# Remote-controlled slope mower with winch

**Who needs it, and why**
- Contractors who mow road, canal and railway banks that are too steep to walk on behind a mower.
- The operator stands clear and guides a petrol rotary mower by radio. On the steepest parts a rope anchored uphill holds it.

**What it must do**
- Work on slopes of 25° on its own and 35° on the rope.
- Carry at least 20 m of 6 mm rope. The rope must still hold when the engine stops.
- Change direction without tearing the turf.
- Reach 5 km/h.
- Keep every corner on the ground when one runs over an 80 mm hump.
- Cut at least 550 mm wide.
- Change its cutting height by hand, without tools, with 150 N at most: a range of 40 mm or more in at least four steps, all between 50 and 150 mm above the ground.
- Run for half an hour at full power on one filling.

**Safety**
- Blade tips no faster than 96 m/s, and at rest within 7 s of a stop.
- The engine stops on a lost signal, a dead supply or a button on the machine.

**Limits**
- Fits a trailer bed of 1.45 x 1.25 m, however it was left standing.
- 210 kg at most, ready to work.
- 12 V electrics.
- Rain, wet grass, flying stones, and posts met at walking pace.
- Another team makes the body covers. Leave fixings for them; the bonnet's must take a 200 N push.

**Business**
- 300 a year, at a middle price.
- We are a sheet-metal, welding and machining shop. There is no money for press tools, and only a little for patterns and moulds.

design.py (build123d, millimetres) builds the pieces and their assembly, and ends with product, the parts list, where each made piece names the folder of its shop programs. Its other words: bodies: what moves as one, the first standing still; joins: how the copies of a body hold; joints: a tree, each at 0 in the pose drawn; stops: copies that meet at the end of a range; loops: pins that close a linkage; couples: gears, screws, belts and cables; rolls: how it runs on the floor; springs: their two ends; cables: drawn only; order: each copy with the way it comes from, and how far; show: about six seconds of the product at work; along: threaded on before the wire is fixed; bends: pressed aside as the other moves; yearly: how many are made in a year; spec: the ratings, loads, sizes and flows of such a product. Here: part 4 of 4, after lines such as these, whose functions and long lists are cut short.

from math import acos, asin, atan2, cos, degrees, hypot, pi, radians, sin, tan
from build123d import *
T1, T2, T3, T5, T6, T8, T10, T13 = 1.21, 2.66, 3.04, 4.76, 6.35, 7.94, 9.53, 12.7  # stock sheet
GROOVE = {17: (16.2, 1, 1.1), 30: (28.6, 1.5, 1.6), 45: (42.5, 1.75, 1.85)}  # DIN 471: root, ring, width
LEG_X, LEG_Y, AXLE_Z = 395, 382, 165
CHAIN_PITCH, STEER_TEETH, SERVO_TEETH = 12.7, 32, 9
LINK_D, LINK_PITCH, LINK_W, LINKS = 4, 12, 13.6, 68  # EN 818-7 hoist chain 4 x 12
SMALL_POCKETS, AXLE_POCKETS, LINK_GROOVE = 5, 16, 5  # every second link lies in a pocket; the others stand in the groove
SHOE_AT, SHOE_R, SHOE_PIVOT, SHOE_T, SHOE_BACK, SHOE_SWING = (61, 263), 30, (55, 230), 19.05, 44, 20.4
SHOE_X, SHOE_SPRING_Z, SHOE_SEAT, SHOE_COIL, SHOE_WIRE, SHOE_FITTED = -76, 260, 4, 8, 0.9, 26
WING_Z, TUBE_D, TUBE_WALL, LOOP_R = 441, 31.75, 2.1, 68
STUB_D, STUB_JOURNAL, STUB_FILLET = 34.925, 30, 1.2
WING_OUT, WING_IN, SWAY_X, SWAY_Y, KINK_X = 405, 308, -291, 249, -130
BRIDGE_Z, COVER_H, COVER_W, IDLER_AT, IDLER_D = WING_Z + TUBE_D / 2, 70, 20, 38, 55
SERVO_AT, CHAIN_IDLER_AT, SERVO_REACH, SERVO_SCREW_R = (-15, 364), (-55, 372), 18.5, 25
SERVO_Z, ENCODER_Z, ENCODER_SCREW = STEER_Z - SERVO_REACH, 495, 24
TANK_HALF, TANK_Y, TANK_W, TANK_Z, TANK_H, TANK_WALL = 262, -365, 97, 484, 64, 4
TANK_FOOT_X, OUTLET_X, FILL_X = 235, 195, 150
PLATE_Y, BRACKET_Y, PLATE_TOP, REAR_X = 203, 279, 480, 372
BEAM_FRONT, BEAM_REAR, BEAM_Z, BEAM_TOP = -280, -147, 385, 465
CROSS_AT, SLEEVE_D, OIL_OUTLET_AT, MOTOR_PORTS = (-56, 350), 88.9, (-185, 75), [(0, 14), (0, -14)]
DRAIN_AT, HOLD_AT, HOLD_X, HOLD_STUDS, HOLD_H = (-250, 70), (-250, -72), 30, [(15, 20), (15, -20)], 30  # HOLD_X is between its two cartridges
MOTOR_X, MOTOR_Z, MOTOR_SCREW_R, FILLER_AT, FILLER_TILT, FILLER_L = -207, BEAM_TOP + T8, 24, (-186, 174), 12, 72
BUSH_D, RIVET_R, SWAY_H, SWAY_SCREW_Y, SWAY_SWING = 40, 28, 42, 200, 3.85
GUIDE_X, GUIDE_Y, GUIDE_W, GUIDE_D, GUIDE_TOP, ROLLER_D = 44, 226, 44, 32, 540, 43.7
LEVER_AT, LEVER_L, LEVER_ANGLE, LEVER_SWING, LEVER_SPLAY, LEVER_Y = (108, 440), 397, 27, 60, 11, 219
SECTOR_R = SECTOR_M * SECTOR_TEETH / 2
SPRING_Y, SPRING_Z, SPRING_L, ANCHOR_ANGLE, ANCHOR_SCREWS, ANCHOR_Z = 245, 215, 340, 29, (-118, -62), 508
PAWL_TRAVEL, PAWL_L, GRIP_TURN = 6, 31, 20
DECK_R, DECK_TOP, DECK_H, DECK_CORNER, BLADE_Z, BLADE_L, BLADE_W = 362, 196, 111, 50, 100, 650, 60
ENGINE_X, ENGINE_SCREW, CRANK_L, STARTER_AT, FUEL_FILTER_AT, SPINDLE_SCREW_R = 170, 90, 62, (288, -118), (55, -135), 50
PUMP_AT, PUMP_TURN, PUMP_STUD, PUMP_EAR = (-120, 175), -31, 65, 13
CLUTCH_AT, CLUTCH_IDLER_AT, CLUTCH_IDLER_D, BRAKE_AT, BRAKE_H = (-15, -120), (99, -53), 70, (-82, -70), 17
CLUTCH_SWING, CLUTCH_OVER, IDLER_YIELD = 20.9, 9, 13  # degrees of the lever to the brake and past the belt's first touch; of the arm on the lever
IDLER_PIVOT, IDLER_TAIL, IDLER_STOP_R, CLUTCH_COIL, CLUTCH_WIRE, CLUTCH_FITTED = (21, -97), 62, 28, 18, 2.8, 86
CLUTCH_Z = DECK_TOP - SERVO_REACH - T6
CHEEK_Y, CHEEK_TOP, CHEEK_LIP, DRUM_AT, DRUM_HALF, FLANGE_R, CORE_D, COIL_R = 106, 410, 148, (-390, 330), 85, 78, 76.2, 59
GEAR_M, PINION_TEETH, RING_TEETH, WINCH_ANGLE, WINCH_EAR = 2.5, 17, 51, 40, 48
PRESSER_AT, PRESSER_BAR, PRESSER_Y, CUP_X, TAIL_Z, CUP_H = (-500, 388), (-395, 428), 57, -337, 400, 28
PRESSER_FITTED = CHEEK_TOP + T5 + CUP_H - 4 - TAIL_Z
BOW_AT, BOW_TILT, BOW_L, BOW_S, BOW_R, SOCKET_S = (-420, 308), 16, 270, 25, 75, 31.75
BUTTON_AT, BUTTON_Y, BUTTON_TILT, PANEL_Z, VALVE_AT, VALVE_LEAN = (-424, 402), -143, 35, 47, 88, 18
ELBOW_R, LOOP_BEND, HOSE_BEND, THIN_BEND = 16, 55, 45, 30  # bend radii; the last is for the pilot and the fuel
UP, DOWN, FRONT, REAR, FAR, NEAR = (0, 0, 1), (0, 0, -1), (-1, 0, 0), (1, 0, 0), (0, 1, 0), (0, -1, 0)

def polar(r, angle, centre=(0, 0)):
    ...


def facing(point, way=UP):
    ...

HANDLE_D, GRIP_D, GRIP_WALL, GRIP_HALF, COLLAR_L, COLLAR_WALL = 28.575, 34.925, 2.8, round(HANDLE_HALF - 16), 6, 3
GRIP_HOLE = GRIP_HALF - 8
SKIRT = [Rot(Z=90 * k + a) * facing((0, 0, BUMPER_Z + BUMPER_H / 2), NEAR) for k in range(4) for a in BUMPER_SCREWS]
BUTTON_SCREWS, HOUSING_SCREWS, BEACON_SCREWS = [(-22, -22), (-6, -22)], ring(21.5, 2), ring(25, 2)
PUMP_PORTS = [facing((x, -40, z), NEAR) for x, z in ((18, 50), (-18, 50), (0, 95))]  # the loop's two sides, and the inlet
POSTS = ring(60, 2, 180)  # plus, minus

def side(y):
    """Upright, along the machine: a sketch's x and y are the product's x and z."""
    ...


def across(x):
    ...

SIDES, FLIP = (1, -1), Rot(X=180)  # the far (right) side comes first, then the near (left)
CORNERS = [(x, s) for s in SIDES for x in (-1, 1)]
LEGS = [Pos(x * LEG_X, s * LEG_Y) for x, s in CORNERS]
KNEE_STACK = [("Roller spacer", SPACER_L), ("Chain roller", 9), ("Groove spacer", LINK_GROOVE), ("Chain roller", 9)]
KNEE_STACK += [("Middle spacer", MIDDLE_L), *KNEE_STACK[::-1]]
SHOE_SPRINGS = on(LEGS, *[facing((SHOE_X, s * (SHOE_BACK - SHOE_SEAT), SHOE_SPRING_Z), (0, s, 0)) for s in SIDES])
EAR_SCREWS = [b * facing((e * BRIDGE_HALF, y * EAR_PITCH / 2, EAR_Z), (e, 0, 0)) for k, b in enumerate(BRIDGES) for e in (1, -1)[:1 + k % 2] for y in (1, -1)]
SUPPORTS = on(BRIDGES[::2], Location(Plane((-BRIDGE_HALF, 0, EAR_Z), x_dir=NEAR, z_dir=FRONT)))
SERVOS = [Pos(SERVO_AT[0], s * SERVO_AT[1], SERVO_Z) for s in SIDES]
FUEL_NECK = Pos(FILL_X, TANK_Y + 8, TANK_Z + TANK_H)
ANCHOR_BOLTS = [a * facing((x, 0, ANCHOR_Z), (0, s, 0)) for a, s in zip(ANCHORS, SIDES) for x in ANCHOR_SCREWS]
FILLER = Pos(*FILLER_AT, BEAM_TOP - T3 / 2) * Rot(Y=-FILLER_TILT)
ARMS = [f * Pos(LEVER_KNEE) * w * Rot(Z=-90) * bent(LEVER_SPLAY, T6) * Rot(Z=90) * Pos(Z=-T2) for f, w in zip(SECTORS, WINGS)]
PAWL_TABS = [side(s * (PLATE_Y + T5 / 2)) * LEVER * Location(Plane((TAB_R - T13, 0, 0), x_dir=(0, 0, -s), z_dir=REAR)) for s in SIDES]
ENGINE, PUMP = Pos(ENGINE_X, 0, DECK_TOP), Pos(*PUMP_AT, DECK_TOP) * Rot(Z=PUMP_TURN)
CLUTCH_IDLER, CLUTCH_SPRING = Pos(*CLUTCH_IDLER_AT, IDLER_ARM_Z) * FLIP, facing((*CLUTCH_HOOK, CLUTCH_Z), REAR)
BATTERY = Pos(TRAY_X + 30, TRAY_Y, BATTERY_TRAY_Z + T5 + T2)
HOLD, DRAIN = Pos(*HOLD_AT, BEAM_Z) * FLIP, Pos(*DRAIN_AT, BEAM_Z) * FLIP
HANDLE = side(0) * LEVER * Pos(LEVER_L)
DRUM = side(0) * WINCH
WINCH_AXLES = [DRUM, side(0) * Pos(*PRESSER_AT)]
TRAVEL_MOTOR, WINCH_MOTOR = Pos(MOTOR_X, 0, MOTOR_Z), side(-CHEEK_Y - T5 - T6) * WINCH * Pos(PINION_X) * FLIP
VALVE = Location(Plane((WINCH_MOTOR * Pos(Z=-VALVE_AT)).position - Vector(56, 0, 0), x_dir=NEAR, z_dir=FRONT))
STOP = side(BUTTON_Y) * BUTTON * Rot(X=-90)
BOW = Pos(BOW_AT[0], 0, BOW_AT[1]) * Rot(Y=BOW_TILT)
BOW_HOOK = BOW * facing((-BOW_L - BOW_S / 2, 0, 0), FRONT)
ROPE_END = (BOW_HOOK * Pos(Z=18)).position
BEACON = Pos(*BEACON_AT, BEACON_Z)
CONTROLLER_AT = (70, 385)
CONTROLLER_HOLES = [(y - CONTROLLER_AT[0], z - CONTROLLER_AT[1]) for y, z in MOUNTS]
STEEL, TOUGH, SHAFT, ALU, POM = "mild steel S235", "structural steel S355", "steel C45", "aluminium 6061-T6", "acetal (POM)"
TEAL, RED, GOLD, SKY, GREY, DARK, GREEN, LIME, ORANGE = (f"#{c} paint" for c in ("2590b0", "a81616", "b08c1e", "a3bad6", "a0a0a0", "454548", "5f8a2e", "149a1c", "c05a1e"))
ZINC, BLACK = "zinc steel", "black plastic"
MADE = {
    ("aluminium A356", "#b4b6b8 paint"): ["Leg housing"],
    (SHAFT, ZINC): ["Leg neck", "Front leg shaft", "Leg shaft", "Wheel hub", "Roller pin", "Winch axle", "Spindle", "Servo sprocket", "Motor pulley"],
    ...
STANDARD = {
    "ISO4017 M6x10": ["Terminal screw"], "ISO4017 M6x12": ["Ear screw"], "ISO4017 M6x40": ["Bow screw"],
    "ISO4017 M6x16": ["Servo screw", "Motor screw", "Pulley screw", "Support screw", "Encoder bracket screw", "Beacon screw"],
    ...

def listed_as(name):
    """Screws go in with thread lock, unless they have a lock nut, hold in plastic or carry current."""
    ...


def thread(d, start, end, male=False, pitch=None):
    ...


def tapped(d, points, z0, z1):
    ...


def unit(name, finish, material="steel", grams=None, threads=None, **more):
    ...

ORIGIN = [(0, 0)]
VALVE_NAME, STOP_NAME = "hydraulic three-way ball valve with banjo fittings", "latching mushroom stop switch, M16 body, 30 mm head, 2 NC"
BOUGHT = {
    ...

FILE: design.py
    **{f"{name} bearing {part}": unit(f"ball bearing {number}", "steel") for part in ("outer", "inner")
       for name, number in (("Swivel", "6009-2RS"), ("Spindle", "6206-2RS"), ("Shaft", "6003-2RS"), ("Axle", "6004-2RS"), ("Drum", "6003-2RS C3"))},
    "Chain roller": unit("ball bearing 6200-2RS", "steel"),
    "Knee pin": unit("hardened ground shaft 10 h6 x 130", "steel", "hardened shaft steel"),
    **{f"{name} circlip": unit(f"shaft circlip DIN 471 {d} x {GROOVE[d][1]}", "blackened spring steel", "spring steel", flexible=True)
       for name, d in (("Neck", 45), ("Shaft", 17), ("Stub", STUB_JOURNAL), ("Spindle", 30), ("Winch", 17))},

    **{f"{name} key": unit(f"round-ended key {size} to DIN 6885", "bright steel", SHAFT)
       for name, size in (("Hub", "6 x 6 x 25"), ("Shaft", "5 x 5 x 18"), ("Motor", "5 x 5 x 16"), ("Pump", "5 x 5 x 16"), ("Engine", "8 x 7 x 40"), ("Spindle", "8 x 7 x 25"))},
    **{f"{name} washer": unit(f"shaft end washer {size}", ZINC) for name, size in (("Hub", "8.4 x 30 x 4"), ("Pulley", "6.4 x 24 x 2"), ("Engine", "10.5 x 36 x 3"), ("Blade", "13 x 56 x 5"))},
    **{f"{name} idler": unit(f"ball-bearing idler roller {d}", "white plastic", "PA6") for name, d in (("Chain", 28), ("Belt", IDLER_D), ("Clutch", CLUTCH_IDLER_D))},
    "Leg chain": unit(f"hoist chain 4 x 12, EN 818-7, {LINKS} links, one of them a coupling link", "steel"),
    "Steering chain": unit("roller chain 08B-1, simplex, 160 pitches", "steel", grams=1400),
    "Toothed belt": unit("timing belt HTD 5M with steel cords, 15 wide, 1820 long", "#8c8c8c rubber", "rubber"),
    "Travel belt": unit("V-belt XPZ 1162", "#8c8c8c rubber", "rubber"),
    "Pump belt": unit("V-belt XPZ 962", "black rubber", "rubber"),
    "Blade belt": unit("V-belt XPZ 687", "black rubber", "rubber"),
    "Brake pad": unit(f"friction puck 30 x {BRAKE_H}", "dark grey", "phenolic laminate"),
    "Sway bush": unit("clip-on flanged rubber bush 32 x 50 x 22", "#c8bca4 rubber", "rubber"),
    "Grommet": unit("rubber grommet for a 14 mm hole, 3 mm panel", "black rubber", "rubber EPDM"),
    "Rubber mount": unit("rubber buffer 15 x 15, M5", "black rubber", "rubber", threads=tapped(5, ORIGIN, 0, 7) + [thread(5, (0, 0, 15), (0, 0, 23), True)]),
    **{f"{name} stud": unit(f"weld stud M{d} x {length}", "blackened steel", threads=[thread(d, (0, 0, 0.8), (0, 0, length), True)])
       for name, d, length in (("Winch flange", 8, 20), ("Pump", 8, 25), ("Belt guard", 6, 10), ("Keeper", 6, 10), ("Holding valve", 6, 40))},
    "Cover stud": unit("weld stud M8 x 20", "blackened steel"),
    "Oil outlet": unit("weld-on hose nipple 16", RED),
    "Tank foot": unit("spin-weld boss with M8 insert", "#969696 plastic", "HDPE", threads=tapped(8, ORIGIN, 0, 20)),
    "Fuel outlet": unit("spin-weld hose nipple 7", "#969696 plastic", "HDPE"),
    "Fuel neck": unit("spin-weld filler neck 52", "#969696 plastic", "HDPE", threads=[thread(52, (0, 0, 24), (0, 0, 44), True, 4)]),
    "Fuel cap": unit("fuel cap 52 with roll-over vent valve", BLACK, "HDPE", threads=[thread(52, (0, 0, 24), (0, 0, 44), pitch=4)]),
    "Battery": unit("sealed lead battery 12 V 10 Ah", BLACK, "ABS", 3300, tapped(6, POSTS, 113, 125)),
    "Fuse": unit("bolt-on terminal fuse 40 A", "red plastic", "PA6", 20),
    "Battery strap": unit("webbing strap 25 with buckle", "black", "fabric", flexible=True),
    "Controller": unit("radio receiver and servo controller 12 V", "dark grey plastic", "ABS", 900, tapped(5, CONTROLLER_HOLES, 0, 10)),
    "Stop button": unit(STOP_NAME, "red plastic", "PA6", threads=[thread(16, (0, 0, 0), (0, 0, -10), True, 1)]),
    "Button nut": unit("fixing ring M16x1", BLACK, "PA6", threads=[thread(16, (0, 0, 0), (0, 0, 4), pitch=1)]),
    "Beacon": unit("LED beacon 12 V 3 W", "#f0a850 plastic", "PC", 120, tapped(6, BEACON_SCREWS, 0, 16)),
    "Rope": unit("winch rope 6 mm x 25 m", "#8c8c8c", "fabric", 600),
    "Carabiner": unit("screw-gate carabiner 10 x 114", ZINC),
}


def n(name, *numbers):
    """Copies by their numbers; the first if none is given."""
    return [f"{listed_as(name)}-{k}" for k in numbers or [1]]


def of(index, *names):
    """The copies that belong to one leg or one side: a name, or (name, copies in each)."""
    counted = [item if isinstance(item, tuple) else (item, 1) for item in names]
    return [f"{listed_as(name)}-{index * each + k + 1}" for name, each in counted for k in range(each)]


def one(*names):
    return of(0, *names)


def join(kind, first, *others):
    """Joins each of the others to the first."""
    return [[copy, first, kind] for group in others for copy in group]


def put(names, way=UP, travel=100, **more):
    return {"put": names, "from": way, "travel": travel, **more}


def each(names, way=UP, travel=100):
    return [put([name], way, travel) for name in names]


def moved(names, *path, **more):
    return {"put": names, "path": [tuple(move) for move in path], **more}


def laid(names, how):
    return {"put": names, "in_place": how}


def group(name, first, *steps):
    return {"group": name, "steps": [{"put": first}, *steps]}


def way_of(place, local=UP):
    return tuple(round(v, 5) for v in (place * Pos(*local)).position - place.position)


def spot(place, *local):
    return (place * Pos(*local)).position


def coil(copy, place, length, start, end):
    return {"copy": copy, "from": [start, tuple(place.position)], "to": [end, tuple(spot(place, 0, 0, length))]}


def hinge(name, base, point, axis=UP, **more):
    return {"name": name, "type": "hinge", "on": base, "moves": name, "at": point, "axis": axis, **more}


def belted(follows, drive, follower, driver, belt, **more):
    return {"follows": follows, "drive": drive, "between": [follower, driver], "belt": belt, **more}


SIDE_NAMES, LEG_NAMES = ("right", "left"), ("right front", "right rear", "left front", "left rear")
bodies, joins, joints, couples, springs, order = {"frame": one("Oil tank")}, [], [], [], [], []

for i, name in enumerate(LEG_NAMES):
    w, (x, y, _), mine = i // 2, LEGS[i].position, lambda *names: of(i, *names)
    housing, neck, plug, lid, boss, axle, swivel = mine("Leg housing", "Leg neck", "Knee plug", "Leg lid", "Axle boss", "Wheel axle", "Swivel housing")
    shaft, cheeks = of(w, "Leg shaft" if i % 2 else "Front leg shaft")[0], mine(("Axle sprocket", 2))
    bearing = lambda kind, k: n(f"{kind} bearing outer", 2 * i + k) + n(f"{kind} bearing inner", 2 * i + k)
    kinds = [kind for kind, _ in KNEE_STACK]
    knee = [mine((kind, kinds.count(kind)))[kinds[:k].count(kind)] for k, kind in enumerate(kinds)]
    bodies[f"{name} leg"] = mine("Leg housing", "Knee plug", "Knee pin", "Leg neck", ("Shaft bearing outer", 2), "Steering sprocket",
                                 ("Neck screw", 3), "Leg chain", "Leg lid", ("Lid screw", 6), ("Shoe pin", 2), ("Tension screw", 2), "Axle boss", ("Axle bearing outer", 2),
                                 ("Swivel bearing inner", 2), "Neck circlip") + knee + (of(w, "Encoder rod", "Encoder rotor", ("Rod nut", 2)) if i % 2 else of(w, "Leg plug"))
    bodies[f"{name} shaft"] = [shaft] + mine(("Shaft bearing inner", 2), "Shaft spacer", "Shaft key", "Toothed pulley") + (of(w, "Shaft circlip") if i % 2 else of(2 + w, "Pulley washer", "Pulley screw"))
    bodies[f"{name} wheel"] = cheeks + mine("Wheel axle", "Sprocket spacer", ("Axle bearing inner", 2), "Bearing spacer", "Hub key", "Wheel hub", "Hub washer", "Hub screw", ("Wheel stud", 3), ("Wheel nut", 3), "Rim", "Tyre")
    # Rings that turn under their load are pressed on; the others slide into their seats, on retaining compound
    joins += (join("press", housing, mine("Knee pin")) + join("press", plug, mine("Knee pin")) + join("glue", housing, [plug]) + join("press", lid, mine(("Shoe pin", 2)))
              + join("glue", neck, mine(("Shaft bearing outer", 2))) + join("press", neck, mine(("Swivel bearing inner", 2)))
              + join("press", shaft, mine(("Shaft bearing inner", 2))) + join("glue", boss, mine(("Axle bearing outer", 2)))
              + join("press", axle, mine(("Axle bearing inner", 2))) + join("glue", swivel, mine(("Swivel bearing outer", 2)))
              + join("weld", lid, [boss]) + join("weld", axle, cheeks) + join("weld", mine("Wing plate")[0], [swivel])
              + join("weld", mine("Wing tube")[0], mine("Wing plate", "Bridge") + of(w, "Wing stub"))
              + join("weld", f"Cover bracket {'ABBA'[i]}-{w + 1}", mine("Cover stud")))
    joints += [hinge(f"{name} leg", f"{SIDE_NAMES[w]} wing", (x, y, WING_Z)), hinge(f"{name} shaft", f"{name} leg", (x, y, WING_Z)),
               hinge(f"{name} wheel", f"{name} leg", (x, y, AXLE_Z), REAR)]
    for k, s in enumerate(SIDES):
        shoe, place = f"{name} shoe {k + 1}", SHOE_SPRINGS[2 * i + k]
        bodies[shoe] = of(2 * i + k, "Chain shoe")
        joints += [hinge(shoe, f"{name} leg", (x + SHOE_X, y + s * SHOE_PIVOT[0], SHOE_PIVOT[1]), (-s, 0, 0), range=(0, SHOE_SWING))]
        springs += [coil(*of(2 * i + k, "Shoe spring"), place, SHOE_FITTED, shoe, f"{name} leg")]
    couples += [belted(f"{name} leg", f"{SIDE_NAMES[w]} steering", *mine("Steering sprocket"), *of(w, "Servo sprocket", "Steering chain"), crossed=True, ratio=-SERVO_TEETH / STEER_TEETH),
                belted(f"{name} shaft", f"{LEG_NAMES[i - 1]} shaft", *n("Toothed pulley", i + 1, i), *of(w, "Toothed belt")) if i % 2 else
                belted(f"{name} shaft", "travel", *of(w, "Wing pulley"), "Motor pulley-1", *of(w, "Travel belt")),
                *[belted(f"{name} wheel", f"{name} shaft", cheek, shaft, *mine("Leg chain"), ratio=-SMALL_POCKETS / AXLE_POCKETS) for cheek in cheeks]]
    order += [
        group(f"{name} axle", [axle], *each([cheeks[0], *mine("Sprocket spacer"), cheeks[1]], FRONT, 20)),
        group(f"{name} lid", [lid], put([boss], REAR, 20), put(mine(("Shoe pin", 2)), FRONT, 30), put(bearing("Axle", 1), FRONT, 40), put(mine("Bearing spacer"), REAR, 40), put(bearing("Axle", 2), REAR, 30),
              put([f"@{name} axle"], FRONT, 120), put(mine(("Chain shoe", 2)), FRONT, 40)),
        group(f"{name} shaft", [shaft], put(bearing("Shaft", 1), UP, 120), put(mine("Shaft spacer"), UP, 120)),
        group(f"{name} neck", [neck], put([f"@{name} shaft"], DOWN, 120), put(bearing("Shaft", 2), UP, 50)),
        group(f"{name} knee", [plug], put(mine("Knee pin"), NEAR, 30), *each(knee, NEAR, 130)),
        group(f"{name} hub", mine("Wheel hub"), put(mine(("Wheel stud", 3)), FRONT, 40)),  # the studs are screwed home with thread lock
        group(f"{name} leg", [housing], *([] if i % 2 else [put(of(w, "Leg plug"), DOWN, 20)]), put([f"@{name} knee"], FAR, 150),
              put([f"@{name} neck"], UP, 60), put(mine("Steering sprocket"), UP, 110), put(mine(("Neck screw", 3)), UP, 40), put(bearing("Swivel", 1), UP, 90),
              put([f"@{name} lid"], REAR, 180), laid(mine("Leg chain"), "threaded"),  # the chain is hooked on while the lid still stands off
              put(mine(("Lid screw", 6)), REAR, 30), *[step for k, s in enumerate(SIDES) for step in each(of(2 * i + k, "Shoe spring", "Tension screw"), (0, s, 0), 50)],
              put(mine("Hub key"), FAR, 30), put([f"@{name} hub"], REAR, 60), *each(mine("Hub washer", "Hub screw"), REAR, 40)),
    ]

order += [group("fuel tank", one("Fuel tank"), put(one(("Tank foot", 2), ("Fuel outlet", 2)), DOWN, 40), *each(one("Fuel neck", "Fuel cap"), UP, 40))]
joins += join("weld", "Fuel tank-1", one(("Tank foot", 2), ("Fuel outlet", 2), "Fuel neck"))  # spin welds
joins += [[f"Tank bracket-{k}", f"Bridge-{k + 2}", "weld"] for k in (1, 2)]

for w, name in enumerate(SIDE_NAMES):
    s, mine, pair = SIDES[w], lambda *names: of(w, *names), (2 * w, 2 * w + 1)
    outward, bracket, covers = (0, s, 0), f"{name.title()} servo bracket-1", [f"Cover bracket {'ABBA'[i]}-{w + 1}" for i in pair]
    pulley_screws = one(("Short pulley screw", 6)) if w else one(("Long pulley screw", 6))
    bodies[f"{name} wing"] = [bracket, *covers] + mine(
        "Wing stub", ("Wing tube", 2), ("Wing plate", 2), ("Swivel housing", 2), ("Swivel bearing outer", 4), ("Bridge", 2), ("Cover stud", 2), ("Ear screw", 6), "Cover support", ("Support screw", 2),
        "Grommet", "Servo", ("Servo screw", 3), "Steering chain", "Chain idler", "Chain idler screw", "Chain idler nut", "Toothed belt", "Belt idler", "Belt idler screw",
        "Belt idler nut", "Encoder bracket", "Encoder bracket screw", "Encoder bracket nut", "Encoder", ("Encoder screw", 2), "Sway bush", "Stub circlip")
    bodies[f"{name} steering"] = mine("Servo shaft", "Servo nut", "Servo sprocket")
    bodies[f"{name} front shaft"] += mine("Wing pulley") + pulley_screws + ([] if w else one("Pulley spacer"))
    bodies[f"{name} pawl"] = mine("Pawl")
    joins += join("weld", bracket, mine("Wing stub", ("Wing tube", 2))) + join("snap", f"Wing tube-{2 * w + 1}", mine("Sway bush"))
    joints = [hinge(f"{name} wing", "frame", (0, s * PLATE_Y, WING_Z), FAR, range=(-3.3, 3.3)),
              hinge(f"{name} steering", f"{name} wing", tuple(SERVOS[w].position), holds_by=mine("Servo", "Servo shaft"))] + joints
    order += [group(f"{name} cover {i}", [cover], put(of(i, "Cover stud"), UP, 20)) for i, cover in zip(pair, covers)]
    order += [group(
        f"{name} wing", mine("Wing stub"), put(n("Wing tube", 2 * w + 1), FRONT, 40), put(n("Wing tube", 2 * w + 2), REAR, 40), put([bracket], DOWN, 40),
        put(mine(("Wing plate", 2)), UP, 30), put(mine(("Swivel housing", 2)), UP, 60), put(mine(("Bridge", 2)), UP, 40), *([put(one(("Tank bracket", 2)), DOWN, 50)] if w else []),
        put(mine("Chain idler"), UP, 80), put(mine("Chain idler screw"), UP, 60), put(mine("Chain idler nut"), DOWN, 30),
        put(mine("Servo", "Servo shaft"), DOWN, 60), put(mine(("Servo screw", 3)), UP, 20), moved(mine("Servo sprocket"), (0, 0, 18), (120, 0, 0), (0, 0, 60)),
        moved(mine("Servo nut"), (0, 0, 10.8), (120, 0, 0), (0, 0, 60)),
        *[put([f"@{LEG_NAMES[i]} leg"], DOWN, 120) for i in pair], *[put(of(2 * i + 1, "Swivel bearing outer", "Swivel bearing inner"), UP, 60) for i in pair],
        put(mine(("Neck circlip", 2)), UP, 40), laid(mine("Steering chain"), "wound"),
        put(mine(("Shaft key", 2)), REAR, 20), put(mine(("Toothed pulley", 2)), UP, 40), put(mine("Shaft circlip"), UP, 20), *each(of(2 + w, "Pulley washer", "Pulley screw"), UP, 30),
        *each(mine("Belt idler", "Belt idler screw"), UP, 50), put(mine("Belt idler nut"), DOWN, 20), laid(mine("Toothed belt"), "wound"),
        *each(([] if w else one("Pulley spacer")) + mine("Wing pulley"), UP, 30), put(pulley_screws, UP, 50),
        *each(mine("Encoder bracket", "Encoder bracket screw"), UP, 60), moved(mine("Encoder bracket nut"), (0, 0, -12), (-120, 0, 0), (0, 0, 100)), put(mine("Encoder", "Encoder rotor"), UP, 30), put(mine(("Encoder screw", 2)), UP, 30), put(mine("Encoder rod"), UP, 190),
        put(n("Rod nut", 2 * w + 1), DOWN, 30), put(n("Rod nut", 2 * w + 2), UP, 20),
        *[put([f"@{name} cover {i}"], UP, 80) for i in pair], put(mine("Cover support"), way_of(SUPPORTS[w]), 30), put(mine(("Support screw", 2)), way_of(SUPPORTS[w]), 20), put(mine("Grommet"), DOWN, 20),
        *[put(n("Ear screw", k + 1, k + 2), way_of(EAR_SCREWS[k]), 20) for k in range(6 * w, 6 * w + 6, 2)], put(mine("Sway bush"), (0, -s, 0), 50),
        *([put(["@fuel tank"], UP, 100), put(one(("Tank screw", 2)), DOWN, 25)] if w else []))]

bodies["left wing"] += one(("Tank bracket", 2), "Fuel tank", ("Tank foot", 2), ("Tank screw", 2), ("Fuel outlet", 2), "Fuel neck", "Fuel cap")
bodies |= {
    "sway": one(("Sway bar", 2), ("Sway screw", 2), ("Sway nut", 2)),
    "travel": one("Motor shaft", "Motor key", "Motor pulley", "Pulley washer", "Pulley screw"),
    "lever": one("Right sector", "Left sector", ("Lever hub", 2), ("Lever arm", 2), "Handle", ("Grip collar", 2), ("Pawl tab", 2), ("Pawl body", 2)),
    "grip": one("Grip"),
    "deck": one("Deck", "Deck plate", ("Height guide", 2), ("Rack", 2), ("Spring peg", 2), ("Gusset", 2), ("Tray", 2), ("Tray leg", 2), "Battery holder", "Battery", "Battery strap", "Fuse",
                ("Terminal screw", 2), ("Bumper", 4), ("Bumper screw", 12), ("Bumper nut", 12), "Belt guard", ("Belt guard stud", 6), ("Belt guard nut", 6), "Engine", ("Deck screw", 8),
                "Pump", ("Pump stud", 2), ("Pump nut", 2), "Pump belt", ("Blade belt", 2), ("Keeper stud", 4), ("Belt keeper", 4), "Spindle housing", ("Spindle bearing outer", 2)) + of(2, "Servo", ("Servo screw", 3)),
    "engine": one("Crankshaft", "Engine key", "Engine pulley", "Engine washer", "Crankshaft screw"),
    "pump": one("Pump shaft", "Pump key", "Pump pulley") + of(1, "Pulley washer", "Pulley screw"),
    "blade": one("Spindle", ("Spindle bearing inner", 2), "Spindle key", "Spindle circlip", "Blade pulley", ("Blade pin", 2), "Blade", "Blade washer", "Blade screw"),
    "clutch": one("Clutch lever", "Clutch pin", "Arm pivot screw", "Brake pad", "Brake screw") + of(1, "Clutch nut") + of(2, "Servo shaft", "Servo nut"),
    "idler": one("Clutch arm", "Clutch hub", "Clutch idler", "Clutch idler screw", "Clutch nut"),
    "winch": one("Pinion", "Pinion screw") + of(1, "Motor shaft", "Motor key"),
    "drum": one("Drum core", ("Drum flange", 2), ("Drum hub", 2), ("Drum bearing outer", 2), "Ring gear", "Rope"),
    "presser": one("Presser tube", "Presser bar", ("Presser arm", 2)),
    "valve": one("Valve lever"),
    "carabiner": one("Carabiner"),
}
LIFT = -SECTOR_R * pi / 180  # mm of the deck for a degree of the lever
joints += [
    hinge("sway", "frame", (SWAY_X, 0, WING_Z), REAR, range=(-SWAY_SWING, SWAY_SWING)),
    hinge("travel", "frame", (MOTOR_X, 0, MOTOR_Z)),
    hinge("lever", "frame", (LEVER_AT[0], 0, LEVER_AT[1]), NEAR, range=(0, LEVER_SWING), after={"grip": GRIP_TURN}, holds_by=["Pawl-1", "Side plate-1"]),
    hinge("grip", "lever", tuple(HANDLE.position), FAR, range=(0, GRIP_TURN)),
    *[{"name": f"{name} pawl", "type": "slide", "on": "lever", "moves": f"{name} pawl", "at": tuple(tab_at.position), "axis": way_of(tab_at), "range": (0, PAWL_TRAVEL)}
      for name, tab_at in zip(SIDE_NAMES, PAWL_TABS)],
    {"name": "deck", "type": "slide", "on": "frame", "moves": "deck", "at": (GUIDE_X, 0, 350), "axis": UP, "range": (LIFT * LEVER_SWING, 0)},
    hinge("engine", "deck", (ENGINE_X, 0, DECK_TOP), DOWN), hinge("pump", "deck", (*PUMP_AT, DECK_TOP), DOWN), hinge("blade", "deck", (0, 0, DECK_TOP), DOWN),
    hinge("clutch", "deck", (*CLUTCH_AT, DECK_TOP), DOWN, range=(-CLUTCH_OVER, CLUTCH_SWING), after={"idler": IDLER_YIELD}, holds_by=["Servo-3", "Servo shaft-3"]),
    hinge("idler", "clutch", (*IDLER_PIVOT, CLUTCH_Z), DOWN, range=(0, IDLER_YIELD)),
    hinge("winch", "frame", tuple(WINCH_MOTOR.position), FAR), hinge("drum", "frame", tuple(DRUM.position), FAR),
    hinge("presser", "frame", tuple(WINCH_AXLES[1].position), NEAR, range=(0, 3.2)),
    hinge("valve", "frame", tuple(VALVE.position), REAR, range=(0, 90), holds_by=["Valve-1", "Valve lever-1"]),
    {"name": "carabiner", "type": "ball", "on": "frame", "moves": "carabiner", "at": tuple(ROPE_END), "axis": UP, "slack": True},
]

couples += [belted("blade", "engine", *one("Blade pulley", "Engine pulley", "Blade belt")), belted("pump", "engine", *one("Pump pulley", "Engine pulley", "Pump belt")),
            {"follows": "drum", "drive": "winch", "ratio": PINION_TEETH / RING_TEETH, "between": one("Ring gear", "Pinion")},
            {"follows": "deck", "drive": "lever", "ratio": LIFT, "between": one("Rack", "Right sector")},
            *[{"follows": f"{name} pawl", "drive": "grip", "ratio": PAWL_TRAVEL / GRIP_TURN, "cable": True} for name in SIDE_NAMES]]

joins += (join("weld", "Oil tank-1", one("Oil tank floor", "Motor sleeve", "Motor seat", "Filler neck", ("Side plate", 2), "Sway pivot", "Right cheek", "Left cheek"))
          + join("weld", "Oil tank floor-1", one("Motor sleeve", "Oil outlet", "Drain boss", ("Holding valve stud", 2), ("Side plate", 2))) + join("weld", "Cross bar-1", one(("Side plate", 2)))
          + join("weld", "Left cheek-1", one(("Winch flange stud", 2))) + join("weld", "Tray-1", one("Battery holder", ("Tray leg", 2)))
          + join("weld", "Handle-1", one(("Grip collar", 2))) + join("weld", "Deck plate-1", one(("Keeper stud", 4))) + join("weld", "Hood frame-1", one(("Hood foot", 2)))
          + join("weld", "Sway bracket-1", one(("Spring cup", 2))) + join("weld", "Deck-1", one("Deck plate", ("Height guide", 2), ("Gusset", 2), ("Tray leg", 2), ("Pump stud", 2), ("Belt guard stud", 6)))
          + join("weld", "Clutch arm-1", one("Clutch hub")) + join("press", "Clutch lever-1", one("Clutch pin"))
          + join("weld", "Drum core-1", one(("Drum flange", 2))) + join("weld", "Drum flange-1", one("Ring gear")) + join("linked", "Drum core-1", one("Rope"))
          + join("weld", "Bow-1", one("Bow hook"))
          + join("tie", "Battery strap-1", one("Battery", "Tray"))
          + join("weld", "Beacon plate-1", one("Beacon post", ("Guard post", 3))) + join("weld", "Guard ring-1", one(("Guard post", 3)))
          + join("glue", "Spindle housing-1", one(("Spindle bearing outer", 2))) + join("press", "Spindle-1", one(("Spindle bearing inner", 2), ("Blade pin", 2)))
          + join("press", "Winch axle-1", one(("Drum bearing inner", 2))))
for w, name in enumerate(SIDE_NAMES):
    guide, arm, hub, presser = of(w, "Height guide", "Lever arm", "Drum hub", "Presser arm")
    joins += (join("weld", guide, of(w, "Rack", "Spring peg", "Gusset", "Tray"), one("Deck plate")) + join("weld", f"{name.title()} sector-1", [arm], of(w, "Lever hub", "Pawl tab"))
              + join("weld", arm, one("Handle")) + join("weld", hub, of(w, "Drum flange")) + join("press", hub, of(w, "Drum bearing outer"))
              + join("weld", presser, one("Presser tube", "Presser bar")) + join("weld", f"{name.title()} cheek-1", of(w, "Bow socket")))

OUTWARD, ALONG_LEVER = (FAR, NEAR), way_of(PAWL_TABS[0])
sided = lambda *names, travel=40, inward=False: [put(of(w, name), OUTWARD[w - inward], travel) for name in names for w in (0, 1)]
order += [
    group("spindle", one("Spindle"), put(one(("Blade pin", 2)), DOWN, 20), put(one("Spindle key"), REAR, 30), put(one("Blade pulley"), UP, 160), put(of(0, "Spindle bearing outer", "Spindle bearing inner"), UP, 90)),
    group("clutch arm", one("Clutch arm"), *each(one("Clutch hub", "Clutch idler", "Clutch idler screw"), DOWN, 80), put(one("Clutch nut"), UP, 20)),
    group("clutch", one("Clutch lever"), *each(one("Clutch pin") + ["@clutch arm"] + one("Arm pivot screw", "Brake pad", "Brake screw", "Clutch spring"), DOWN, 60), put(of(1, "Clutch nut"), UP, 20)),
    group("deck", one("Deck"), put(one("Deck plate"), DOWN, 130), put(one(("Height guide", 2)), UP, 40), *sided("Spring peg"), *sided("Rack", inward=True),
          put(one(("Gusset", 2)), FRONT, 40), put(one(("Tray leg", 2)), UP, 20), put(one(("Tray", 2)), REAR, 40), put(one("Battery holder", ("Pump stud", 2)), UP, 20), put(one(("Belt guard stud", 6), ("Keeper stud", 4)), DOWN, 20),
          put(one("Spindle housing"), UP, 60), put(of(1, ("Deck screw", 4)), DOWN, 40), put(["@spindle"], DOWN, 200), put(of(1, "Spindle bearing outer", "Spindle bearing inner"), UP, 40), put(one("Spindle circlip"), UP, 20),
          put(of(2, "Servo", "Servo shaft"), UP, 40), put(one("Engine", "Crankshaft"), UP, 400), put(one("Pump", "Pump shaft"), UP, 60), put(one(("Pump nut", 2)), UP, 20), put(one(("Deck screw", 4)), DOWN, 40),
          put(of(2, ("Servo screw", 3)), DOWN, 30), put(one("Engine key"), REAR, 20), put(one("Pump key"), way_of(PUMP, REAR), 20),
          *each(one("Engine pulley", "Engine washer", "Crankshaft screw", "Pump pulley") + of(1, "Pulley washer", "Pulley screw"), DOWN, 120),
          laid(one("Pump belt"), "wound"), put(["@clutch"], DOWN, 120), put(of(2, "Servo nut"), DOWN, 30),
          laid(one(("Blade belt", 2)), "wound"), put(one(("Belt keeper", 4)), DOWN, 70), put(one("Belt guard"), DOWN, 120), put(one(("Belt guard nut", 6)), DOWN, 20), *each(one("Blade", "Blade washer", "Blade screw"), DOWN, 60),
          *[put(of(k, "Bumper"), way_of(SKIRT[3 * k + 1]), 60) for k in range(4)],
          *[step for k, place in enumerate(SKIRT) for step in (put(of(k, "Bumper screw"), way_of(place), 120), put(of(k, "Bumper nut"), way_of(place, DOWN), 15))]),
    group("lever", one("Handle"), put(one("Grip"), FAR, 340), *sided("Grip collar"), *sided("Lever arm"), put(one("Right sector"), way_of(ARMS[0]), 30), put(one("Left sector"), way_of(ARMS[1]), 30), *sided("Lever hub", travel=80),
          *sided("Pawl tab", inward=True)),
    group("drum", one("Drum core"), *sided("Drum flange", "Drum hub", inward=True), put(one("Ring gear"), NEAR, 30),
          put(one("Winch axle"), FAR, 240), *[put(of(w, "Drum bearing outer", "Drum bearing inner"), OUTWARD[w - 1], 30) for w in (0, 1)], *sided("Winch circlip", inward=True), laid(one("Rope"), "wound")),
    group("presser", one("Presser tube"), *sided("Presser arm", travel=60), put(one("Presser bar"), FAR, 140), put(of(1, "Winch axle"), FAR, 240), put(n("Winch circlip", 3), NEAR, 40), put(n("Winch circlip", 4), FAR, 40)),
    group("winch motor", of(1, "Hydraulic motor", "Motor shaft"), put(one("Winch flange"), FAR, 40), put(of(1, ("Motor screw", 3)), FAR, 40), put(of(1, "Motor key"), way_of(WINCH_MOTOR, REAR), 30),
          put(one("Pinion"), FAR, 30), put(one("Pinion screw"), way_of(WINCH_MOTOR, FAR), 30)),
    group("beacon", one("Beacon plate"), put(one("Beacon post"), DOWN, 20), put(one(("Guard post", 3)), UP, 20), *each(one("Guard ring", "Beacon"), UP, 60), put(one(("Beacon screw", 2)), DOWN, 20)),
    group("bow", one("Bow"), put(one("Bow hook"), way_of(BOW_HOOK), 30)),
    group("hood", one("Hood frame"), put(one(("Hood foot", 2)), DOWN, 20)),
    group("sway bar", one("Sway bar"), put(of(1, "Sway bar"), FRONT, 20), put(one(("Sway screw", 2)), REAR, 25), put(one(("Sway nut", 2)), FRONT, 15)),
    group("sway bracket", one("Sway bracket"), put(one(("Spring cup", 2)), UP, 20)),
    group("stop button", one("Button housing"), put(one("Stop button"), way_of(STOP), 60), put(one("Button nut"), way_of(STOP, DOWN), 40)),
    group("button bracket", one("Button bracket"), put(of(2, "Grommet"), way_of(STOP), 20), put(["@stop button"], way_of(STOP), 20), put(one(("Housing screw", 2)), way_of(STOP, DOWN), 20)),
    group("controller", one("Controller"), put(one(("Rubber mount", 4)), FRONT, 20)),
    *[group(f"{name} bracket", [f"{name.title()} height bracket-1"], put(n("Wing bush", 2 * w + 2), OUTWARD[w], 30), put(of(2 * w + 1, ("Bush rivet", 4)), OUTWARD[w], 30)) for w, name in enumerate(SIDE_NAMES)],
    {"put": one("Oil tank")}, *each(one("Oil tank floor", "Oil outlet", "Drain boss", ("Holding valve stud", 2)), DOWN, 30), *each(one("Motor sleeve", "Motor seat"), UP, 100), put(one("Filler neck"), way_of(FILLER), 30), *sided("Side plate"), put(one("Cross bar"), FAR, 560),
    put(one("Sway pivot"), FRONT, 20), put(one("Right cheek", "Left cheek"), FRONT, 100), *sided("Bow socket"), put(one(("Winch flange stud", 2)), NEAR, 20),
    *[put(of(2 * w, part), OUTWARD[w - 1], 30) for part in ("Wing bush", ("Bush rivet", 4)) for w in (0, 1)],
    *each(one("Drain plug", "Holding valve", ("Holding valve nut", 2)), DOWN, 50), *each(one("Motor flange", ("Slide screw", 2)), UP, 60), put(one("Jack screw"), REAR, 60),
    put(one("Hydraulic motor", "Motor shaft"), DOWN, 130), put(one(("Motor screw", 3)), UP, 30), put(one("Motor key"), REAR, 40), *each(one("Motor pulley", "Pulley washer", "Pulley screw"), UP, 40),
    put(one("Oil filter"), way_of(FILLER), 30), *[put(n(name, 4 * w + 1, 4 * w + 2), OUTWARD[w - inward], 40) for inward, name in enumerate(("Roller pin", "Inner pin screw")) for w in (0, 1)],
    *[put(n("Guide roller", 3 * w + 1, 3 * w + 2), OUTWARD[w], 90) for w in (0, 1)], put(["@deck"], DOWN, 400), *[moved(n("Guide roller", 3 * w + 3), (9, 0, 0), (0, s * 90, 0)) for w, s in enumerate(SIDES)],
    moved(["@lever"], (7, 0, 0), (0, 0, 200), turn={"at": (LEVER_AT[0] - SECTOR_R, 0, LEVER_AT[1]), "axis": NEAR, "angle": 2}),
    *[step for w, s in enumerate(SIDES) for k in (4 * w + 3, 4 * w + 4) for step in (put(n("Roller pin", k), OUTWARD[w], 90), moved(n("Inner pin screw", k), (0, -s * 21, 0), (0, 0, 260)))],
    *[moved(of(w, "Pawl body", "Pawl"), 29 * Vector(ALONG_LEVER), (0, -s * 15, 0), (0, 0, 100)) for w, s in enumerate(SIDES)],
    put(one("Battery"), FAR, 100), laid(one("Battery strap"), "tied"), put(one("Fuse"), UP, 20), put(one(("Terminal screw", 2)), UP, 15),
    *[put([f"@{name} bracket"], OUTWARD[w], 120) for w, name in enumerate(SIDE_NAMES)], *sided(("Outer pin screw", 4), "Cross bar screw"),
    put(one(("Spring anchor", 2)), UP, 60),
    *[step for k, place in enumerate(ANCHOR_BOLTS) for step in (put(of(k, "Anchor screw"), way_of(place), 25), put(of(k, "Anchor nut"), way_of(place, DOWN), 15))],
    *sided("Lift spring", travel=60), put(["@hood"], UP, 60), put(one(("Hood screw", 2)), UP, 25), put(one(("Hood nut", 2)), DOWN, 15),
    put(one("Controller plate"), REAR, 60), *sided(("Rear screw", 2)), *sided(("Rear nut", 2), inward=True, travel=15), put(["@controller"], REAR, 30), put(one(("Mount screw", 4)), FRONT, 15),
    put(["@sway bar"], FRONT, 20), put(["@drum"], FRONT, 240), put(["@presser"], UP, 100), *[put(n("Winch axle screw", 1 + w, 3 + w), OUTWARD[w], 30) for w in (0, 1)],
    put(one(("Presser spring", 2)), UP, 40), put(["@sway bracket"], UP, 80), put(one(("Cheek screw", 4)), UP, 25), *[moved(of(w, ("Cheek nut", 2)), (0, 0, -12), (0, s * 60, 0)) for w, s in enumerate(SIDES)], put(one("Sway pivot screw"), FRONT, 25),
    put(["@bow"], way_of(BOW, FRONT), 100), *[moved(of(w, "Bow screw"), 42 * Vector(way_of(BOW)), (0, s * 80, 0)) for w, s in enumerate(SIDES)],
    put(["@winch motor"], NEAR, 150), put(one(("Winch flange nut", 2)), NEAR, 150), put(["@button bracket"], NEAR, 150), put(one(("Button screw", 2)), NEAR, 80),
    put(one(("Bow nut", 2)), way_of(BOW, DOWN), 20), moved(one("Valve", "Valve lever"), (-14, 0, 0), (0, -120, 0)), put(["@beacon"], UP, 40), put(one("Post screw"), DOWN, 25),
    put(one("Carabiner"), FRONT, 20),
    *[put([f"@{name} wing"], OUTWARD[w], 200) for w, name in enumerate(SIDE_NAMES)], *[moved(of(w, "Stub circlip"), (0, -s * 11, 0), (-60, 0, 0), (0, 0, 200)) for w, s in enumerate(SIDES)], laid(one(("Travel belt", 2)), "wound"),
    *[step for i in range(4) for step in (moved(of(i, "Rim", "Tyre"), (95, 0, 0), (0, CORNERS[i][1] * 300, 0)), put(of(i, ("Wheel nut", 3)), REAR, 70))],
]


def cable(d, finish, start, end, *points):
    """From a point on one body to a point on another; between two bodies it is tied to the frame."""
    line = [Vector(p) for p in points]
    ways = [(b - a).normalized() for a, b in zip(line[:1] + line[:-1], line[1:] + line[-1:])]
    carriers = [start] + [start if start == end else "frame"] * (len(line) - 2) + [end]
    return {"d": d, "finish": finish, "through": [[body, tuple(p), tuple(way)] for body, p, way in zip(carriers, line, ways)]}


def hose(d, start, end, *points, free=None):
    """Straight runs between corners (point, bend radius). The bend at corner "free" flexes between the two bodies."""
    line = [Vector(p) for p in (points[0], *[p for p, _ in points[1:-1]], points[-1])]
    ways = [(b - a).normalized() for a, b in zip(line, line[1:])]
    through = [(line[0], ways[0])]
    for corner, (_, r), u, v in zip(line[1:], points[1:], ways, ways[1:]):
        back = r * tan(radians(u.get_angle(v) / 2))
        through += [(corner - u * back, u), (corner + v * back, v)]
    through += [(line[-1], ways[-1])]
    return {"d": d, "finish": HOSE, "through": [[end if free and k >= 2 * free else start, tuple(p), tuple(way)] for k, (p, way) in enumerate(through)]}


def elbow(place, at, lead=24):
    """A port, and the corner of the rigid elbow fitting on it."""
    return spot(place, 0, 0, at), (spot(place, 0, 0, at + lead), ELBOW_R)


def mouth(place, at, lead=30):
    """Two points on which a cable leaves its socket."""
    return spot(place, 0, 0, at), spot(place, 0, 0, at + lead)


BANJOS = [VALVE * Pos(Y=s * 45) * Rot(Y=215) for s in SIDES]
MOTOR_ENDS = [TRAVEL_MOTOR * Pos(*port) * FLIP for port in MOTOR_PORTS]
TEES, WINCH_TEE, FUEL_TEE = [spot(port, 0, 0, 126) for port in MOTOR_ENDS], spot(BANJOS[1], 0, 0, 95), (210, -178, 262)
LOOP_A, LOOP_B, INLET = (PUMP * port for port in PUMP_PORTS)
PLUS, MINUS = (spot(BATTERY, *post, 130) for post in POSTS)
plug = lambda y, way=DOWN: mouth(facing((REAR_X + 35, y, CONTROLLER_AT[1]), way), 47.5, 18)
HOSE, WIRE, LIVE = "black rubber", "black plastic", "red plastic"
cables = [
    cable(6, "#8c8c8c", "frame", "carabiner", spot(side(0), *polar(COIL_R - 3, 249, DRUM_AT)), *[spot(BOW_HOOK, 0, 0, z) for z in (-BOW_S - 20, -BOW_S, 0)], ROPE_END),  # winch rope: through the fairlead, and spliced to the carabiner
    # oil: the pump's charge comes from the tank, and its case drains back through the filter; each hose to the deck lies in a loop that opens as the deck goes down
    hose(16, "frame", "deck", *elbow(Pos(*OIL_OUTLET_AT, BEAM_Z) * FLIP, 25), ((-232, 20, 305), HOSE_BEND), ((-308, 55, 278), HOSE_BEND), ((-268, 176, 285), HOSE_BEND), *elbow(INLET, 14)[::-1], free=3),
    hose(13, "deck", "frame", *elbow(PUMP, PUMP_EAR + 119), ((-112, 70, 370), HOSE_BEND), ((-112, 70, 510), HOSE_BEND), *elbow(FILLER * facing((0, 0, FILLER_L + 31), REAR), 45, 40)[::-1], free=3),
    # oil: a closed loop from the pump to the travel motor
    hose(16, "deck", "frame", *elbow(LOOP_B, 14, 50), ((-72, 52, 222), LOOP_BEND), ((-102, -70, 322), LOOP_BEND), *elbow(MOTOR_ENDS[0], 114, 34)[::-1], free=2),
    hose(16, "deck", "frame", *elbow(LOOP_A, 14), ((-45, 65, 256), LOOP_BEND), ((-88, -98, 322), LOOP_BEND), *elbow(MOTOR_ENDS[1], 114, 34)[::-1], free=2),
    # oil: the valve turns one side of the winch motor to either side of the loop, to pull or to run free; the pulling side runs through the holding valve, which the other side opens
    hose(13, "frame", "frame", TEES[0], ((-145, 32, 355), HOSE_BEND), ((-150, -72, 370), HOSE_BEND), spot(HOLD, HOLD_X + 22, 0, HOLD_H / 2)),
    hose(13, "frame", "frame", *elbow(HOLD * facing((0, 0, HOLD_H / 2), FRONT), 22), ((-290, -70, 260), HOSE_BEND), ((-285, -175, 260), HOSE_BEND), ((-295, -175, 402), HOSE_BEND), *elbow(BANJOS[0], 38)[::-1]),
    hose(8, "frame", "frame", TEES[1], ((-255, 0, 312), THIN_BEND), ((-250, -72, 312), THIN_BEND), spot(HOLD, 0, 0, HOLD_H)),
    hose(13, "frame", "frame", TEES[1], ((-215, -80, 305), HOSE_BEND), ((-285, -120, 305), HOSE_BEND), (WINCH_TEE, HOSE_BEND), spot(BANJOS[1], 0, 0, 38)),
    hose(13, "frame", "frame", *elbow(side(-CHEEK_Y - T5 - T6 - VALVE_AT) * Pos(WINCH_MOTOR.position.X, WINCH_MOTOR.position.Z) * across(0), 30, 30), WINCH_TEE),
    # fuel: from both ends of the tank straight down between the steering chain's runs, then under the chain to a tee, and on to the engine's filter and pump
    hose(11, "left wing", "deck", (OUTLET_X, TANK_Y, TANK_Z - 20), ((OUTLET_X, TANK_Y, 365), THIN_BEND), ((OUTLET_X, -222, 360), THIN_BEND), ((OUTLET_X, -222, 262), THIN_BEND), ((225, -135, 262), THIN_BEND), spot(ENGINE, *FUEL_FILTER_AT, 125), free=2),
    hose(11, "left wing", "deck", (-OUTLET_X, TANK_Y, TANK_Z - 20), ((-OUTLET_X, TANK_Y, 365), THIN_BEND), ((-185, -195, 350), THIN_BEND), ((-165, -190, 230), THIN_BEND), ((165, -190, 230), THIN_BEND), FUEL_TEE, free=2),
    # 12 V: battery to starter and engine block; battery, by the fuse, to the controller
    cable(8, LIVE, "deck", "deck", PLUS, PLUS + (16, -16, 0), (275, 221, 400), (300, 215, 335), (300, 150, 280), (312, 0, 262), (300, -105, 262), (*STARTER_AT, DECK_TOP + 120)),
    cable(8, WIRE, "deck", "deck", MINUS, MINUS + (20, -8, -4), (305, 230, 375), (318, 222, 335), (318, 170, 280), (305, 105, 240), (ENGINE_X + ENGINE_SCREW + 13, 70, 235)),
    cable(6, LIVE, "deck", "frame", *mouth(BATTERY * Pos(*POSTS[0], 134) * across(0), 29, 15), (230, 229, 400), (290, 229, 394), (345, 240, 340), (395, 175, 305), *plug(145)[::-1]),
    cable(6, WIRE, "deck", "frame", MINUS, MINUS + (20, 8, -5), (305, 255, 375), (345, 255, 335), (395, 170, 295), *plug(132)[::-1]),
    # looms of two cores or more, from the controller to each unit
    cable(8, WIRE, "frame", "deck", *plug(70), (370, 60, 300), (315, 40, 300), (ENGINE_X + ENGINE_SCREW + 13, 40, 320)),  # engine: start, stop and charging
    *[cable(6, WIRE, "frame", f"{name} wing", *plug(60 + 60 * s), (370, 60 + 80 * s, 280), (320, s * 220, 290), (250, s * 300, 335), (120, s * 340, 335), (SERVO_AT[0] + 44, s * SERVO_AT[1], 335))
      for name, s in zip(SIDE_NAMES, SIDES)],
    *[cable(5, WIRE, "frame", f"{name} wing", *plug(70 + 60 * s, UP), (405, s * 200, 465), (398, s * 290, 490), *mouth(facing((LEG_X, s * LEG_Y, ENCODER_Z + 9), (0, -s, 0)), 28.5, 15)[::-1])
      for name, s in zip(SIDE_NAMES, SIDES)],
    cable(6, WIRE, "frame", "deck", *plug(30), (370, -10, 275), (290, -135, 255), (100, -170, 245), (CLUTCH_AT[0] + 44, CLUTCH_AT[1], DECK_TOP + 45)),
    cable(6, WIRE, "frame", "deck", *plug(105), (370, 115, 270), (250, 140, 245), (20, 160, 275), (-60, 190, 305), spot(PUMP, 0, 60, 85)),
    cable(5, WIRE, "frame", "frame", *plug(90), (360, 110, 285), (200, 165, 295), (0, 185, 300), (-60, 180, 324), (-130, 190, 355), (-300, 165, 375), (-450, 158, 385), (-484, 158, 425), (-484, 146, 530), spot(BEACON, 10, 10, 0)),
    cable(5, WIRE, "frame", "frame", *plug(15), (365, -60, 268), (290, -175, 275), (0, -188, 275), (-250, -150, 275), (-365, -140, 305), *mouth(STOP * FLIP, 28 - PANEL_Z, 57)[::-1]),
    # the stop button's second contact lies in the feed of the engine's run solenoid
    cable(5, WIRE, "frame", "deck", *mouth(STOP * FLIP, 28 - PANEL_Z, 57), (-360, -134, 298), (-250, -143, 268), (0, -180, 268), (140, -150, 270), (ENGINE_X, -ENGINE_SCREW - 13, 275)),
    # the grip's two wires
    *[cable(1.5, "steel", "grip", f"{name} pawl", spot(HANDLE, 0, GRIP_D / 2, -s * GRIP_HOLE), spot(tab_at, 0, 0, T13 + PAWL_L)) for name, s, tab_at in zip(SIDE_NAMES, SIDES, PAWL_TABS)],
]

product = {
    "name": "Remote-controlled slope mower with winch",
    "yearly": 300,
    "pieces": {**{name: {"folder": name.lower().replace(" ", "_"), "material": material, "finish": finish} for (material, finish), names in MADE.items() for name in names},
               **{listed_as(name): {"bought": size} for size, names in STANDARD.items() for name in names}, **BOUGHT},
    "bodies": bodies, "joins": joins, "joints": joints, "couples": couples, "order": order, "cables": cables,
    "spec": {"size": [1200, 1100, None], "grams": 185000, "volts": 12, "use": "vehicle, outdoor", "rpm": 3600,
             "work": [{"drive": "lever", "by": "arm", "out": "deck", "travel": 47}],
             "loads": [{"joint": "lever", "newtons": 250}, {"on": "Drum core-1", "newtons": 1500, "way": FRONT}],
             "flows": [{"of": "oil", "bar": 0.5, "in": tuple(spot(FILLER, 0, 0, -14)), "out": (*OIL_OUTLET_AT, BEAM_Z + 10), "bore": 10},
                       {"of": "petrol", "bar": 0.1, "in": tuple(spot(FUEL_NECK, 0, 0, -5)), "out": (OUTLET_X, TANK_Y, TANK_Z + 10), "bore": 3}]},
    "loops": [{"between": ["sway", f"{name} wing"], "type": "slot", "at": (SWAY_X, s * SWAY_Y, WING_Z), "axis": REAR, "along": FAR} for name, s in zip(SIDE_NAMES, SIDES)],
    "stops": [{"joint": "lever", "at": angle, "between": one("Pawl tab", "Side plate")} for angle in (0, LEVER_SWING)]
    + [{"joint": "sway", "at": -s * SWAY_SWING, "between": one("Sway bar", f"{name.title()} cheek")} for name, s in zip(SIDE_NAMES, SIDES)]
    + [{"joint": "clutch", "at": CLUTCH_SWING, "between": one("Brake pad", "Blade pulley")}]
    + [{"joint": "idler", "at": angle, "between": one("Clutch arm", "Clutch pin")} for angle in (0, IDLER_YIELD)],
    "springs": springs + [coil("Clutch spring-1", CLUTCH_SPRING, CLUTCH_FITTED, "idler", "clutch")]
    + [coil(f"Lift spring-{w + 1}", Pos(GUIDE_X, s * SPRING_Y, SPRING_Z), SPRING_L, "deck", "frame") for w, s in enumerate(SIDES)]
    + [coil(f"Presser spring-{w + 1}", Pos(CUP_X, s * PRESSER_Y, TAIL_Z), PRESSER_FITTED, "presser", "frame") for w, s in enumerate(SIDES)],
    "bends": [[f"Travel belt-{k}", f"Wing pulley-{k}"] for k in (1, 2)],
    "rolls": {"along": FAR, "wheels": [[f"{name} wheel", f"Tyre-{i + 1}"] for i, name in enumerate(LEG_NAMES)], "driven_by": "left front wheel"},
    "show": [{"light": True, "seconds": 0.2}, {"move": {"grip": GRIP_TURN}, "seconds": 0.3}, {"move": {"lever": 45}, "seconds": 1}, {"move": {"grip": 0}, "seconds": 0.3},
             {"move": {"engine": 2880, "travel": 1080}, "seconds": 2.5, "steady": True}, {"move": {"right steering": 320, "left steering": 320, "winch": 720}, "seconds": 2}],
}
